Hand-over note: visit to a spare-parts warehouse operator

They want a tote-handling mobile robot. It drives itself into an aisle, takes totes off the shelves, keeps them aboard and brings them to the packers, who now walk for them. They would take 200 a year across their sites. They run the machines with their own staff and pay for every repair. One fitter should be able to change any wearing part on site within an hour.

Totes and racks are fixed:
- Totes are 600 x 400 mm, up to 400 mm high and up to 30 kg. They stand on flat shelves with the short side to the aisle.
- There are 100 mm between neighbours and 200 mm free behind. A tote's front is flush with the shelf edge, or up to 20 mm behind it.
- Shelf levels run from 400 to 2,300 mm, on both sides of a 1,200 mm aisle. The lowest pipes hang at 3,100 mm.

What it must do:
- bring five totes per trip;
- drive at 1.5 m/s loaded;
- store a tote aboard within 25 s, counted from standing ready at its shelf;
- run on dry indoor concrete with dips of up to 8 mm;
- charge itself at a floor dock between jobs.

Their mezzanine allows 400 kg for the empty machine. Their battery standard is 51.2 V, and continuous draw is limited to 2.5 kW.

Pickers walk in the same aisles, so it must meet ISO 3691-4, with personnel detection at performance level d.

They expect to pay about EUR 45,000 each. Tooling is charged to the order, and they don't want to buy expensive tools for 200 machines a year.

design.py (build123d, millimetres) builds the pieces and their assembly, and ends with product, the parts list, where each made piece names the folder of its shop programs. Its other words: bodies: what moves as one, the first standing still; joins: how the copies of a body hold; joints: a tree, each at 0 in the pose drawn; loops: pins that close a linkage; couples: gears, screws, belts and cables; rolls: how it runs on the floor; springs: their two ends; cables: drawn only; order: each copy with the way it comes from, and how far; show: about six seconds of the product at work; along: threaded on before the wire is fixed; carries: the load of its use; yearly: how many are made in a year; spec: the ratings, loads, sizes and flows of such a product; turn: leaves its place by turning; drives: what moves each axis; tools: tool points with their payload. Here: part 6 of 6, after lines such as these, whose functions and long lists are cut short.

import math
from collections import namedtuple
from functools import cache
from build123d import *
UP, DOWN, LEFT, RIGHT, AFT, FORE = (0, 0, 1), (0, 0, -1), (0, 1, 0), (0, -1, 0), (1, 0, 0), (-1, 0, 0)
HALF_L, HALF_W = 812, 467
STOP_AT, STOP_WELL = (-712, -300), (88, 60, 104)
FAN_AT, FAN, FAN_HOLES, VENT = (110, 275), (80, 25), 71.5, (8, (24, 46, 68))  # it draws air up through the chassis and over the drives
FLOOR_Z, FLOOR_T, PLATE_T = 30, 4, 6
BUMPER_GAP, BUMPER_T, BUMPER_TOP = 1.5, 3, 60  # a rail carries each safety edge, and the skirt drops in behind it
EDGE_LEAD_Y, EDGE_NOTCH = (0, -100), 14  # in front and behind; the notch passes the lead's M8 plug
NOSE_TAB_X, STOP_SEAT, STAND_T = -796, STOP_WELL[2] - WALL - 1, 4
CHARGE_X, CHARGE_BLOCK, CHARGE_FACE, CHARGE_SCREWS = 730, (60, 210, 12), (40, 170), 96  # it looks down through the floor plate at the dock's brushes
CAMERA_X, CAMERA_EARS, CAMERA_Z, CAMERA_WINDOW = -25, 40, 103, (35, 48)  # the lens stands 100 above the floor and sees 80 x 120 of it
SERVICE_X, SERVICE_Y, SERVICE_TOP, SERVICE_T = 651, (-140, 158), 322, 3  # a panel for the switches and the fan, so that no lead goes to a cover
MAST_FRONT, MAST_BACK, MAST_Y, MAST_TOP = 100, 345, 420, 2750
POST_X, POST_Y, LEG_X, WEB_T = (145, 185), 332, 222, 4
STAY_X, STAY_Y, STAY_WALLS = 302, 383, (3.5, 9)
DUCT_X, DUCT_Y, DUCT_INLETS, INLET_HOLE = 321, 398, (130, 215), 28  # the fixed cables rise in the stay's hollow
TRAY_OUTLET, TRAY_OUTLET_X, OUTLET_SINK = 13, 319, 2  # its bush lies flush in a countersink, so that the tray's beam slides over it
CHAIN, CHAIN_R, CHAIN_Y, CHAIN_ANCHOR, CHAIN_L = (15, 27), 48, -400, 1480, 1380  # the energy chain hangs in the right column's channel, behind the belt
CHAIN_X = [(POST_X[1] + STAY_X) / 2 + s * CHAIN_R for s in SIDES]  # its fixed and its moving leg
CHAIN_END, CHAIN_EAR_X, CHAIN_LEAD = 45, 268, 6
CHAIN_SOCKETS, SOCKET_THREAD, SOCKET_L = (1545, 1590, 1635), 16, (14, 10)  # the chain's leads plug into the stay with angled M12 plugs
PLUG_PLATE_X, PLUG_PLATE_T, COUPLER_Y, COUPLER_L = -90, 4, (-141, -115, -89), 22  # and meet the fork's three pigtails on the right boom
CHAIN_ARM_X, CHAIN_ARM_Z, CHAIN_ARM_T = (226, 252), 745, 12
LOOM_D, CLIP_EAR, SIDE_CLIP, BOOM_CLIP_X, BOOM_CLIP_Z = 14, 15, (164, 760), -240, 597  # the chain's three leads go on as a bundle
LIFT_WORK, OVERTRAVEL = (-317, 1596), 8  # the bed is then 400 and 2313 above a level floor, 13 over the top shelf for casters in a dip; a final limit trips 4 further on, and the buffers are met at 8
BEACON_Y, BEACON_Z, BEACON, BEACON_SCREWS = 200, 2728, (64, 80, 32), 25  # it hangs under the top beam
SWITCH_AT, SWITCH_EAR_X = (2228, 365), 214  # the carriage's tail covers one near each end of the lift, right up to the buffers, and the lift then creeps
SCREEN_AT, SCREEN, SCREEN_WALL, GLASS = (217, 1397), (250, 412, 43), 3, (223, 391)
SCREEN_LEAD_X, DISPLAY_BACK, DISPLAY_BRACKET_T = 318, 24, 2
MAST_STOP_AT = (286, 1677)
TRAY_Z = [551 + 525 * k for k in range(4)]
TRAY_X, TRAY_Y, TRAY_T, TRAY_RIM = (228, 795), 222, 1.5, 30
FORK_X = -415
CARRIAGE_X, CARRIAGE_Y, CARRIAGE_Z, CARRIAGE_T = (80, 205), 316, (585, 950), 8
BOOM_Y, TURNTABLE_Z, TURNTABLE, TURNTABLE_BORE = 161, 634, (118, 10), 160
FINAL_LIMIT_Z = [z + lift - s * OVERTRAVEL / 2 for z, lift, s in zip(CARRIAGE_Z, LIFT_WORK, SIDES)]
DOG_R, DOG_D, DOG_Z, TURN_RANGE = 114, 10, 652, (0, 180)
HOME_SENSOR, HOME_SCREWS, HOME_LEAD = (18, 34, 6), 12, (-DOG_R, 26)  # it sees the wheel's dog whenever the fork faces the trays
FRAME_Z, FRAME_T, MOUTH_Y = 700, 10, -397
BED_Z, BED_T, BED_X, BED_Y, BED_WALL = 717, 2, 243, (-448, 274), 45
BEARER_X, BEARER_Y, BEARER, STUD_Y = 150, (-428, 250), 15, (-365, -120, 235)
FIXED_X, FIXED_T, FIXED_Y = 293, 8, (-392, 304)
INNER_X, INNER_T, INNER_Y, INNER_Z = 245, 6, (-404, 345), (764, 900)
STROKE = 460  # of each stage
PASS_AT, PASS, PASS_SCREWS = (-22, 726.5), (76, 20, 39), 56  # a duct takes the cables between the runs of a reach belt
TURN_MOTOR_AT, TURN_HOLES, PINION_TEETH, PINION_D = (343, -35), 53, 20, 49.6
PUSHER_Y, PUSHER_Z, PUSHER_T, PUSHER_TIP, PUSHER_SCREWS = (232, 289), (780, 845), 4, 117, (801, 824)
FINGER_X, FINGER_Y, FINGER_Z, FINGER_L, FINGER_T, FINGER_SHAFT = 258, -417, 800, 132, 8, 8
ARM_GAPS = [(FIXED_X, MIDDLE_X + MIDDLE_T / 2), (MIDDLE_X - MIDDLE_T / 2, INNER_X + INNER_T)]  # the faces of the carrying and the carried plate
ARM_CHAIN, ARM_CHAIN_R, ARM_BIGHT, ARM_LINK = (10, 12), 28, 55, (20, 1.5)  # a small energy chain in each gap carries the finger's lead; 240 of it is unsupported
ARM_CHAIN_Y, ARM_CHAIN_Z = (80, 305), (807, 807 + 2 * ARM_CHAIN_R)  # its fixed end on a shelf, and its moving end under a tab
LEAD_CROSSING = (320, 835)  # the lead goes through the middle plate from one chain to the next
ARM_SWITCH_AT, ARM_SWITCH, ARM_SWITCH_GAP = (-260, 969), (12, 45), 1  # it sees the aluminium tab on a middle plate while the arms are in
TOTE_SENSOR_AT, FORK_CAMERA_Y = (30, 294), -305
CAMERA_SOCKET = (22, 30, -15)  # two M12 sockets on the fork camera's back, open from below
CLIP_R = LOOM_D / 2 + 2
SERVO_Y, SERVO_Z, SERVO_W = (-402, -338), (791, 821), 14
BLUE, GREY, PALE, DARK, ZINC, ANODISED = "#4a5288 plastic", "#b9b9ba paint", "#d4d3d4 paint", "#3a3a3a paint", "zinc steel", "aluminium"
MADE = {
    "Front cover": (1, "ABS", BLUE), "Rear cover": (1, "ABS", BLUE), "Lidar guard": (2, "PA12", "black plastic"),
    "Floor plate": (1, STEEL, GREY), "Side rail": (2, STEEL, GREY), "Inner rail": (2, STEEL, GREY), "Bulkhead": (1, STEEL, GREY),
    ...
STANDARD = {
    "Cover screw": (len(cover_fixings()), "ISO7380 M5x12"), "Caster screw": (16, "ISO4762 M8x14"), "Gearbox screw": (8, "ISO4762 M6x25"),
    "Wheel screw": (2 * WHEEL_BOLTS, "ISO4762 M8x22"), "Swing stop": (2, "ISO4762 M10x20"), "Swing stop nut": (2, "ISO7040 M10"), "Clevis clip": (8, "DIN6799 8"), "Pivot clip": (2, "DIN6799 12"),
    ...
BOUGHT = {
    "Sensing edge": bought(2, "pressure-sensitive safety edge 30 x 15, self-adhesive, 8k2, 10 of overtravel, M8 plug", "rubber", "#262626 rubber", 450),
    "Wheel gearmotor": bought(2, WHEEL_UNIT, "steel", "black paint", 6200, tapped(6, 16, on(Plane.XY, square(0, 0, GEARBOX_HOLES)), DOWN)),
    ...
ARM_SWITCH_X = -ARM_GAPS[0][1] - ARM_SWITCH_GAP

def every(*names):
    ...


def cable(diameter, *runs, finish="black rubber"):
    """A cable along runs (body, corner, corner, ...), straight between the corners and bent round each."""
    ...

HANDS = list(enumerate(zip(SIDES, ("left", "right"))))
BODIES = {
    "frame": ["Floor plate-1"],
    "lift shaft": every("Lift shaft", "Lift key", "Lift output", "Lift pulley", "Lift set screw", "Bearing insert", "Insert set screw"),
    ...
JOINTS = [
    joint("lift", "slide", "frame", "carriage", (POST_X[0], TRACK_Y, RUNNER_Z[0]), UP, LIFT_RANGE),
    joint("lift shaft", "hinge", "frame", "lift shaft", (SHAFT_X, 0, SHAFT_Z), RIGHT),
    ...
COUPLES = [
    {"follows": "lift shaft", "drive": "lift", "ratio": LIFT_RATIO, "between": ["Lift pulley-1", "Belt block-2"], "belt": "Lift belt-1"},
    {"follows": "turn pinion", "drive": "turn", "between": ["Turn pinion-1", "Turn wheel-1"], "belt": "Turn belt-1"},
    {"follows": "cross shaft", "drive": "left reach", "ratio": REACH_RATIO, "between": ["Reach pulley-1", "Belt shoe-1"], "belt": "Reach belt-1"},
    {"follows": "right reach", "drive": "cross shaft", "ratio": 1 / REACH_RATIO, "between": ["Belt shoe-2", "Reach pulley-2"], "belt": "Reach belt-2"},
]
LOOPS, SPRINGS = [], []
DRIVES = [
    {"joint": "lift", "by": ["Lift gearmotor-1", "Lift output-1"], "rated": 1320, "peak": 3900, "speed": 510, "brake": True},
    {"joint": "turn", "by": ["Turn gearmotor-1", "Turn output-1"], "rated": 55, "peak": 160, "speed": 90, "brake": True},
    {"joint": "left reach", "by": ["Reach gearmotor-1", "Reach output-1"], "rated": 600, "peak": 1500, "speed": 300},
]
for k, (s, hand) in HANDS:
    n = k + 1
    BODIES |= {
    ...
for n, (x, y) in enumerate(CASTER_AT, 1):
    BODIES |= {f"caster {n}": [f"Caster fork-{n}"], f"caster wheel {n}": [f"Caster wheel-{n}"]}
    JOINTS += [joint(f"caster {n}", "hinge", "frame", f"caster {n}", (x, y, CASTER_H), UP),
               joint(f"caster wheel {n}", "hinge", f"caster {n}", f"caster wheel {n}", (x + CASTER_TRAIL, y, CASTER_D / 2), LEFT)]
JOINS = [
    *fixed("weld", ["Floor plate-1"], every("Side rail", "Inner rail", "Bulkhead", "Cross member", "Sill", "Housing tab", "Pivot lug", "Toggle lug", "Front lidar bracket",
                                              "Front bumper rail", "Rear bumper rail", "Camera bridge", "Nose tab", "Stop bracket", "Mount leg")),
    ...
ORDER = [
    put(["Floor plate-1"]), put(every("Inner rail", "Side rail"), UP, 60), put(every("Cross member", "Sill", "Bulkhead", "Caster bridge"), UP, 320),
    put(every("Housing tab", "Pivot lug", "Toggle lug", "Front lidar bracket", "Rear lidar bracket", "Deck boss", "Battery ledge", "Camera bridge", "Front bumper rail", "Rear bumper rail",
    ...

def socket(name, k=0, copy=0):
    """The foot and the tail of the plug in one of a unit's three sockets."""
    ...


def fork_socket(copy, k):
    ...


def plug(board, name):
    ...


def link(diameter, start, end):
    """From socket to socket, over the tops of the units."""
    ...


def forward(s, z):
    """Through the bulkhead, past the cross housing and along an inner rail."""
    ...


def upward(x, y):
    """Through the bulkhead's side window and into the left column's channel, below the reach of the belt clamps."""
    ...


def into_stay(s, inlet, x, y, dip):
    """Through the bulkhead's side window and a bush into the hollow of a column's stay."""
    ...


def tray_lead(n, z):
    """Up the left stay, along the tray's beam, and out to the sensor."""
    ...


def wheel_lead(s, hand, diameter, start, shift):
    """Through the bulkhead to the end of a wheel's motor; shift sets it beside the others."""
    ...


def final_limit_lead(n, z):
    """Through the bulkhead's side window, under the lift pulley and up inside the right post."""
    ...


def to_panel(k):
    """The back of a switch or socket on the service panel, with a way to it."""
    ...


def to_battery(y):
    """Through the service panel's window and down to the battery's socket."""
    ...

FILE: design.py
def chain_run(y):
    """Down the fixed leg of the energy chain, round its bight and up the moving leg."""
    bight = (CHAIN_ANCHOR + CHAIN_ARM_Z - CHAIN_L + math.pi * CHAIN_R) / 2
    (x0, x1), top = CHAIN_X, CHAIN_ARM_Z - CHAIN_END + 8
    return [("frame", (x0, y, CHAIN_ANCHOR - CHAIN_END / 2), DOWN), ("carriage", (x0, y, bight), DOWN), ("carriage", ((x0 + x1) / 2, y, bight - CHAIN_R), FORE),
            ("carriage", (x1, y, bight), UP), ("carriage", (x1, y, top), UP)]


def through(diameter, spots, finish="black rubber"):
    return {"d": diameter, "finish": finish, "through": [[body, list(point), list(way)] for body, point, way in spots]}


def chain_leads(k, start, end):
    """One of the three ways from the base to the fork: a lead up the stay to its socket, one through the chain to its coupler, and the fork's pigtail."""
    def bundle(*points):
        return [Vector(point) + BUNDLE[k] for point in points]

    y, (x0, x1), lane = CHAIN_Y + (0, 1, -1)[k] * (CHAIN_LEAD + 1), CHAIN_X, CARRIAGE_T / 2 - BOOM_Y + CLIP_R
    z, beside, coupler = CHAIN_SOCKETS[k], CHAIN_Y + (0, 11, -11)[k], (COUPLER_Y[k], BOOM_CLIP_Z)
    base = cable(CHAIN_LEAD, ("frame", *start, *bundle(*into_stay(-1, 0, 329, 396, 8), (329, -396, z - 50)), (330, -DUCT_Y, z), (STAY_X + SOCKET_L[1], -DUCT_Y, z)))
    head = cable(CHAIN_LEAD, ("frame", (STAY_X - SOCKET_L[0], -DUCT_Y, z), (268, -DUCT_Y, z), *([(270, beside, z - 30), (272, beside, CHAIN_SOCKETS[0])] if k else []),
                              (x0, y, CHAIN_ANCHOR + 35), (x0, y, CHAIN_ANCHOR)))
    tail = cable(CHAIN_LEAD, ("carriage", (x1 - 1.5, y, CHAIN_ARM_Z - 20), (x1 - 1.5, y, 830), *bundle(
        (241, CHAIN_Y, 830), (241, -305, 830), (SIDE_CLIP[0], INNER_LANE, 830), (SIDE_CLIP[0], INNER_LANE, 720), (112, -290, 700), (105, -150, 690), (62, lane + 15, 660)),
        (PLUG_PLATE_X + 105, *coupler), (PLUG_PLATE_X + COUPLER_L, *coupler)))
    pigtail = cable(CHAIN_LEAD, ("carriage", (PLUG_PLATE_X - COUPLER_L, *coupler), (PLUG_PLATE_X - 80, *coupler),
                                 *bundle((BOOM_CLIP_X + 30, lane, BOOM_CLIP_Z), (BOOM_CLIP_X - 50, lane, BOOM_CLIP_Z), (FORK_X + 22, -32, BOOM_CLIP_Z))),
                    ("fork", *bundle(*on_fork((4, -10, UNDER_BED))), *end))
    return [base, through(CHAIN_LEAD, head["through"] + chain_run(y) + tail["through"]), pigtail]


def on_fork(*points):
    return [(FORK_X + x, y, z) for x, y, z in points]


def arm_slot(s, y):
    """From under the bed, and through a duct between the runs of a reach belt."""
    z = PASS_AT[1]
    return on_fork((s * 222, y + 150, UNDER_BED), (s * 251, y + 100, UNDER_BED), (s * 251, y + 30, z), (s * 275, y, z), (s * 345, y, z))


def round_bearer(s, y):
    """Outward behind a bearer of the bed."""
    return on_fork((s * (BEARER_X - 35), y, UNDER_BED), (s * (BEARER_X + 45), y, UNDER_BED))


def to_camera(s):
    """From under the bed, down through a window of the frame, and into a socket on the fork camera's back."""
    x, y, z = Vector(CAMERA_SOCKET) + (0, FORK_CAMERA_Y, FRAME_Z - FRAME_T)
    return on_fork((s * 60, -150, UNDER_BED), (s * 55, -175, UNDER_BED), (s * x, y + 60, z), (s * x, y, z))

def arm_chain_run(s, gap, carrier, carried):
    """Forward along the shelf, up round the bight, and back to the tab."""
    x, (y0, y1), (low, high) = FORK_X + s * sum(gap) / 2, ARM_CHAIN_Y, ARM_CHAIN_Z
    return [(carrier, (x, y0 - ARM_LINK[0] / 2, low), RIGHT), (carried, (x, ARM_BIGHT, low), RIGHT), (carried, (x, ARM_BIGHT - ARM_CHAIN_R, low + ARM_CHAIN_R), UP),
            (carried, (x, ARM_BIGHT, high), LEFT), (carried, (x, y1 - ARM_LINK[0] / 2, high), LEFT)]


def finger_leads(k, s, hand):
    """Both chains of an arm, and the lead that goes through them to the finger's servo."""
    middle, inner, outside = f"{hand} middle arm", f"{hand} inner arm", s * (FIXED_X + FIXED_T + 9)
    (x1, x2), (y0, y1), (low, high), (y, z) = (s * sum(gap) / 2 for gap in ARM_GAPS), ARM_CHAIN_Y, ARM_CHAIN_Z, LEAD_CROSSING
    wall, top = s * (INNER_X + INNER_T + 2.5), high + 23
    first, second = arm_chain_run(s, ARM_GAPS[0], "fork", middle), arm_chain_run(s, ARM_GAPS[1], middle, inner)
    beneath = [*on_fork((-365, -40, 850), (-365, 16, 760)), *arm_slot(-1, 4)[::-1], *round_bearer(-1, 280)[::-1], *round_bearer(1, 280), *arm_slot(1, 4)[:-1], *on_fork((outside + 5, 4, PASS_AT[1]))]
    start = cable(3, ("fork", *plug(1, f"servo {k + 1}"), *(beneath if s > 0 else []), *on_fork((outside, 110, low + 20), (outside, 150, low), (x1, 150, low), (x1, y0, low))))
    across_plate = cable(3, (middle, *on_fork((x1, y1, high), (x1, y + 14, high), (x1, y + 2, z), (x2, y - 2, z), (x2 + 4 * s, y - 50, low), (x2 + 4 * s, y0 + 50, low), (x2, y0 + 25, low), (x2, y0, low))))
    end = cable(3, (inner, *on_fork((x2, y1, high), (x2, y + 18, high), (wall, y + 18, top), (wall, SERVO_Y[1] + 20, top), (s * FINGER_X, SERVO_Y[1] - 10, high), (s * FINGER_X, SERVO_Y[1] - 10, SERVO_Z[1]))))
    return [through(ARM_CHAIN[0], first, "black plastic"), through(ARM_CHAIN[0], second, "black plastic"),
            through(3, start["through"] + first + across_plate["through"] + second + end["through"])]


UNDER_BED = FRAME_Z + BEARER / 2
PALE_CABLE = "#8e8e90 rubber"
INNER_LANE, OVER_UNITS = CLIP_R - CARRIAGE_Y, (535, 225, 318)
BUNDLE = [(-3.3, 1.9, 1.9), (0, -3.8, 0), (3.3, 1.9, -1.9)]
SAFETY, FUSES, ENCODERS = socket("Safety controller", 1), socket("Fuse block"), socket("Speed monitor", -1)
WHEEL_BRAKES, LIFT_BRAKES = (socket("Brake relay", -1, n) for n in range(2))
BUMPER_X, ON_FLOOR = HALF_L + BUMPER_GAP + BUMPER_T, FLOOR_Z + 2.5

# Supply rails and wiring
#   51.2 V: battery (54 A, 135 A for 10 s) -> 63 A fuse -> two contactors in series -> the two wheel drives and the lift drive (20 A each, 6 mm2) and the brake chopper, which
#     takes what the motors give back when the battery can't; and through a 15 A fuse and the chain's power lead the turn and reach drives (6 A each, 1.5 mm2).
#     Cruising while it lifts a tote draws about 30 A. The computer shares out 45 A among the drives as their current limits, and 120 A for 3 s.
#     The main switch works the battery's own relay, and the battery tells the computer its charge and temperature by CAN. The charge contacts go to its charge port,
#     which goes live only while the dock's brush is on the pilot pad.
#   24 V, 12 A: 63 A fuse -> 15 A fuse -> converter -> fuse block (1.5 mm2). No way has more than 3 A, which the thinnest core, 0.25 mm2, bears:
#     computer with display and floor camera 3 A; network switch 1 A; fan 1 A; safety controller with speed monitor, lidars, tilt sensor and beacon 3 A; base I/O board 2 A;
#     the base drives' logic 2 A; wheel brake relay 2 A; key switch 2 A; lift brake relay 3 A; and by the chain's signal lead the fork's logic, board, camera and arm switch 2 A.
#   Brakes: the first relay feeds only the wheel brakes, through the key switch and a lead to each coil. The second feeds the brake outputs of the lift and turn drives, and the
#     finger servos. Turned, the key puts the two wheel coils alone on its own fuse, or on a hand pack at the rescue socket, and tells the safety controller to keep STO on.
#   Stop chain: both stop buttons, both edges, both lidars, both final limits, the arm switch, the tilt sensor and the speed monitor go to the safety controller on two channels.
#     The speed monitor has its own lead to the safety encoder of each wheel and of the lift. The computer takes no part in a stop.
#     Button or lidar: the drives' quick-stop inputs ramp the wheels down at 1 m/s2, so that totes stay on their trays. Their STO, their brake relay and both contactors drop at
#       standstill, or as soon as a wheel is 0.1 m/s above that ramp. From 1.9 m/s it stops in 2.0 m, and with any one fault in 2.2 m; the lidars' fields, which the safe
#       speed switches, then reach 2.3 m. Lift, turn and reach ramp for 0.2 s at most, and lose STO together with the second brake relay.
#     Edge, final limit, tilt or overspeed: every STO and both brake relays drop at once. The lidars are muted only below a safe 0.1 m/s, from which it stops in 9 mm,
#       within an edge's overtravel. Over the last 62 of the lift at the bottom and 148 at the top its safe speed limit falls to 50 mm/s, and the brake stops it from full speed in 90. If it still runs
#       through a final limit at full speed, it brings 77 J to the lower buffers (150 J) or 21 J to the upper ones (40 J).
#     The arms may leave the arm switch only at standstill, and the wheels have STO until they are back. The tilt sensor is zeroed as they leave, trips at 0.3 degrees from there,
#       and is muted while they are in. The reach drive's safely limited torque gives 150 N at the fingers; the far casters lift at 226 N from the top shelf.
#     The controller reads back the mirror contacts, and restarts only on the reset button. The beacon flashes while any drive has torque, and sounds for 2 s before a start.
#   Each motor has a hybrid cable to its drive. Drives, battery and I/O boards hang on the computer's CAN bus, which the fork's board terminates.
#   Ethernet: computer -> network switch -> both lidars, the floor camera, and by the chain's third lead the fork camera.
#   The base I/O board reads the two limit switches and four tray sensors. The fork's feeds the finger servos and the fork camera, and reads the tote and home sensors.
#   Leads that share a way, such as STO beside a drive's quick stop, are drawn as one cable, and the ties along them are left off
CABLES = [
    cable(10, ("frame", (671, -14, 142), (715, -30, 142), (710, -120, 142), (664, -155, 146), (664, -155, 262), (602, -155, 262), socket("Fuse holder", 1)[0])),
    cable(8, ("frame", (CHARGE_X, 0, FLOOR_Z + CHARGE_BLOCK[2] + 12), (CHARGE_X, 14, 142), (671, 14, 142))),
    cable(4, ("frame", *to_panel(0)[::-1], *to_battery(20))), cable(4, ("frame", *socket("Computer", 1), (570, 8, 300), *to_battery(8))),
    link(8, socket("Fuse holder", -1), socket("Contactor", -1)), link(8, socket("Contactor", 1), socket("Contactor", -1, 1)),
    link(8, socket("Fuse holder"), socket("Branch fuse", 1, 1)), link(6, socket("Branch fuse", -1, 1), socket("Converter", 1)),
    *(link(8, socket("Contactor", 1, 1), end) for end in (socket("Branch fuse", 1), socket("Brake chopper", 1), *(socket("Servo drive", 1, n) for n in range(3)))),
    *(link(5, socket("Computer", 1), socket("Servo drive", 0, n)) for n in range(3)),
    link(4, socket("Computer", 1), plug(0, "CAN")), link(5, socket("Computer", -1), socket("Network switch")),
    # The ways of the fuse block; the fork's joins the signal lead at the safety controller
    link(6, socket("Converter", -1), socket("Fuse block", -1)),
    *(link(4, FUSES, end) for end in (socket("Computer"), socket("Network switch", 1), socket("Safety controller"), SAFETY, plug(0, "24 V in"),
                                      *(socket("Brake relay", 1, n) for n in range(2)), *(socket("Servo drive", 0, n) for n in range(3)))),
    cable(3, ("frame", *socket("Fuse block", 1), (560, 150, 300), (630, SERVICE_Y[1] + 10, FAN_AT[1]), (666, SERVICE_Y[1] + 10, FAN_AT[1]), (666, FAN_AT[0] + FAN[0] / 2, FAN_AT[1]))),
    # The stop chain's outputs: coil and mirror contact of both contactors and both brake relays, STO and quick stop of the three base drives, and a report to the computer;
    # then its tilt sensor, speed monitor, reset button and beacon
    *(link(4, SAFETY, end) for end in (socket("Contactor"), socket("Contactor", 0, 1), *(socket("Brake relay", 0, n) for n in range(2)), *(socket("Servo drive", 0, n) for n in range(3)),
                                       socket("Computer"), socket("Tilt sensor"), socket("Speed monitor", 1))),
    cable(4, ("frame", *SAFETY, (560, -30, 318), *to_panel(2))),
    cable(4, ("frame", *socket("Safety controller"), (420, 225, 325), *into_stay(1, 0, 329, 397.5, 3), (329, 397.5, BEACON_Z - 22), (TRAY_OUTLET_X + 1, 397.5, BEACON_Z + 3),
              (TRAY_OUTLET_X - 1, STAY_Y - 25, BEACON_Z), (TRAY_OUTLET_X - 1, BEACON_Y + BEACON[1] / 2, BEACON_Z)), finish=PALE_CABLE),
    # The brakes; the second relay's switched 24 V joins the signal lead at the safety controller
    link(4, LIFT_BRAKES, socket("Servo drive", 0, 2)), link(4, LIFT_BRAKES, SAFETY),
    *(cable(4, ("frame", *start, (560, 10, 318), *to_panel(1))) for start in (WHEEL_BRAKES, FUSES, SAFETY)), cable(4, ("frame", *to_panel(3)[::-1], *to_panel(1))),
    *(wheel_lead(s, hand, 4, [*to_panel(1)[::-1], (540, s * 60, 325)], 17) for _, (s, hand) in HANDS),
    # Power and safety encoder of the wheels and the lift
    *(wheel_lead(s, hand, 10, [socket("Servo drive", -1, k)[0], (411, s * 280, 332)], 0) for k, (s, hand) in HANDS), *(wheel_lead(s, hand, 6, ENCODERS, 10) for _, (s, hand) in HANDS),
    cable(10, ("frame", socket("Servo drive", -1, 2)[0], (411, -190, 332), (372, -170, 315), (325, -170, 255), (325, -170, 140), (278, -170, 140))),
    cable(6, ("frame", *ENCODERS, (372, -110, 315), (325, -110, 255), (325, -150, 125), (278, -150, 125))),
    # Each lidar has a lead to the safety controller and one to the network switch
    *(cable(5, ("frame", *start, *forward(1, z), (-722, 232, z + 2), (-730, 255, 114), (-716, 278, 117))) for start, z in ((socket("Safety controller", -1), 104), ([*socket("Network switch", -1), (520, 150, 300)], 99))),
    *(cable(5, ("frame", *start, (560, -20, 322), (600, -180, 300), (648, -215, 240), (655, -250, 170), (688, -288, 171))) for start in (SAFETY, socket("Network switch", -1))),
    # The edges' leads lie on the floor plate, under the skirts; the rear one keeps out of the battery's way
    cable(4, ("frame", *socket("Safety controller", -1), *forward(1, 94), (-730, 205, 80), (-745, 40, 40), (-775, EDGE_LEAD_Y[0], ON_FLOOR), (-BUMPER_X, EDGE_LEAD_Y[0], ON_FLOOR))),
    cable(4, ("frame", *SAFETY, (560, -20, 322), (600, -188, 300), (648, -225, 240), (655, -260, 150), (730, -260, 125), (772, -258, 45), (790, -248, 38), (790, -215, ON_FLOOR),
              (785, EDGE_LEAD_Y[1], ON_FLOOR), (BUMPER_X, EDGE_LEAD_Y[1], ON_FLOOR))),
    cable(4, ("frame", *socket("Safety controller", -1), *forward(-1, 94), (-722, -230, 92), (-755, -232, 105), (-760, -270, 75), (-725, -295, 50), (*STOP_AT, STOP_SEAT - 25))),
    cable(5, ("frame", *socket("Network switch", -1), (520, 20, 322), *forward(-1, 104)[:-1], (20, -226, 100), (-30, -215, 58), (-28, -150, 52), (CAMERA_X, -52, 52), (CAMERA_X, -48, 118), (CAMERA_X, -28, 118))),
    cable(4, ("frame", *socket("Safety controller"), (420, -150, 330), *into_stay(-1, 1, 333, 404, -2), (333, -404, MAST_STOP_AT[1]), (MAST_STOP_AT[0] + 11, -400, MAST_STOP_AT[1]))),
    cable(6, ("frame", *socket("Computer", -1), (400, -140, 328), *into_stay(-1, 1, 326, 404, 4), (326, -404, SCREEN_AT[1] - 90), (SCREEN_LEAD_X, -393, SCREEN_AT[1]), (SCREEN_LEAD_X, -MAST_Y - 25, SCREEN_AT[1]))),
    *(tray_lead(n, z) for n, z in enumerate(TRAY_Z)),
    *(cable(4, ("frame", *plug(0, f"sensor {n + 5}"), OVER_UNITS, *upward(262 - 10 * n, 409), (238, 409, z), (238, POST_Y + 20, z)), finish=PALE_CABLE) for n, z in enumerate(SWITCH_AT)),
    *(final_limit_lead(n, z) for n, z in enumerate(FINAL_LIMIT_Z)),
    # Each energy chain is drawn as a cable between its end links, and its bight, which goes half as far as the moving end, goes with that end
    through(CHAIN[0], chain_run(CHAIN_Y), "black plastic"),
    # Its leads bend at 8 diameters, and the pigtails share the fork's turn over 0.5 m from their clip: 51.2 V; 24 V, switched 24 V, STO, quick stop, arm switch and CAN; Ethernet
    *chain_leads(0, [*socket("Branch fuse", -1), (520, -240, 325)], [*on_fork((-42, 100, UNDER_BED)), *round_bearer(-1, 262), *arm_slot(-1, -36)[:-1], *on_fork((-368, -36, PASS_AT[1])), *fork_socket(0, 1)[::-1]]),
    *chain_leads(1, [*SAFETY, (500, -150, 325)], [*on_fork((-36, 100, UNDER_BED)), *round_bearer(-1, 268), *arm_slot(-1, -28)[:-1], *on_fork((-368, -28, PASS_AT[1])), *fork_socket(1, 0)[::-1]]),
    *chain_leads(2, [*socket("Network switch"), (530, -100, 325)], to_camera(1)),
    cable(6, ("fork", *fork_socket(0, 0), *fork_socket(1, -1)[::-1])),
    *(cable(4, ("fork", *fork_socket(1, 0), *plug(1, name)[::-1])) for name in ("24 V in", "servo 24 V", "CAN")),
    cable(4, ("fork", *fork_socket(1, 0), *on_fork((-362, -150, 940), (-342, ARM_SWITCH_AT[0] + 5, ARM_SWITCH_AT[1]), (ARM_SWITCH_X - ARM_SWITCH[1], *ARM_SWITCH_AT)))),
    cable(3, ("fork", *plug(1, "sensor 2"), *on_fork((-355, -60, 810)), *arm_slot(-1, -62)[::-1], *round_bearer(-1, 256)[::-1],
              *on_fork((*HOME_LEAD, UNDER_BED), (*HOME_LEAD, FRAME_Z - FRAME_T - 3), (-DOG_R, HOME_SENSOR[1] / 2, FRAME_Z - FRAME_T - 3)))),
    cable(7, ("fork", *fork_socket(0, -1), *arm_slot(-1, -46)[::-1], *round_bearer(-1, 274)[::-1], *round_bearer(1, 274), *arm_slot(1, -3)[:-1],
              *on_fork((308, -3, PASS_AT[1]), (334, 25, 740), (TURN_MOTOR_AT[0], 30, 785), (TURN_MOTOR_AT[0], 30, 912), (TURN_MOTOR_AT[0], TURN_MOTOR_AT[1] + 26, 912)))),
    cable(7, ("fork", *fork_socket(1, 1), *arm_slot(-1, -18)[::-1], *on_fork((-205, 290, UNDER_BED), (-205, 300, 752)))),
    cable(4, ("fork", *plug(1, "sensor 1"), *on_fork((-355, -50, 810)), *arm_slot(-1, -56)[::-1], *round_bearer(-1, 286)[::-1], *on_fork((-30, 288, 710), (TOTE_SENSOR_AT[0] - 22, TOTE_SENSOR_AT[1], 718)))),
    cable(5, ("fork", *plug(1, "camera"), *on_fork((-355, -20, 810)), *arm_slot(-1, -8)[::-1], *round_bearer(-1, 254)[::-1], *on_fork((-100, -110, UNDER_BED)), *to_camera(-1))),
    *(lead for k, (s, hand) in HANDS for lead in finger_leads(k, s, hand)),
]

TOTE_L = 600
TRAY_STROKE = (TRAY_X[1] - 5 - TOTE_L - FORK_X + PUSHER_Y[1] - PUSHER_T) / 2  # the pushers leave the tote just short of the tray's rim

product = {
    "name": "Tote-handling mobile robot",
    "yearly": 200,
    "pieces": {
        **{name: {"folder": name.lower().replace(" ", "_"), "material": material, "finish": finish} for name, (_, material, finish) in MADE.items()},
        **{name: {"bought": size} | ({"finish": ZINC} if size.startswith("ISO") and name != "Shroud screw" else {}) for name, (_, size) in STANDARD.items()},
        **{name: words for name, (_, words) in BOUGHT.items()},
    },
    "bodies": BODIES, "joins": JOINS, "joints": JOINTS, "couples": COUPLES, "loops": LOOPS, "springs": SPRINGS, "drives": DRIVES, "cables": CABLES, "order": ORDER,
    "rolls": {"along": list(AFT), "wheels": [["left wheel", "Tyre-1"], ["right wheel", "Tyre-2"], *([f"caster wheel {n}", f"Caster wheel-{n}"] for n in range(1, 5))]},
    "tools": [{"on": "Fork bed-1", "at": [FORK_X, -50, BED_Z], "payload_kg": 30}],
    "carries": [{"on": [copy], "newtons": 300} for copy in every("Fork bed", "Tray")],
    "show": [
        {"move": {"roll": -400, "lift": 1100}, "seconds": 1.8},
        {"move": {"left reach": STROKE}, "seconds": 1},
        {"move": {"left finger": 90, "right finger": 90}, "seconds": 0.5},
        {"move": {"left reach": 0}, "seconds": 1},
        {"move": {"turn": 90, "lift": TRAY_Z[2] - BED_Z + 2}, "seconds": 1.2},
        {"move": {"left reach": TRAY_STROKE}, "seconds": 1},
        {"move": {"left finger": 0, "right finger": 0}, "seconds": 0.5},
        {"move": {"left reach": 0}, "seconds": 1},
    ],
    "spec": {"grams": 300000, "volts": 51.2, "watts": 2500, "work": [
        {"drive": "lift", "by": "motor", "out": "lift", "travel": LIFT_WORK[1] - LIFT_WORK[0], "newtons": 300, "rated": DRIVES[0]["rated"]},
        {"drive": "left reach", "by": "motor", "out": "left telescope", "travel": STROKE, "newtons": 150, "rated": DRIVES[2]["rated"]}]},
}
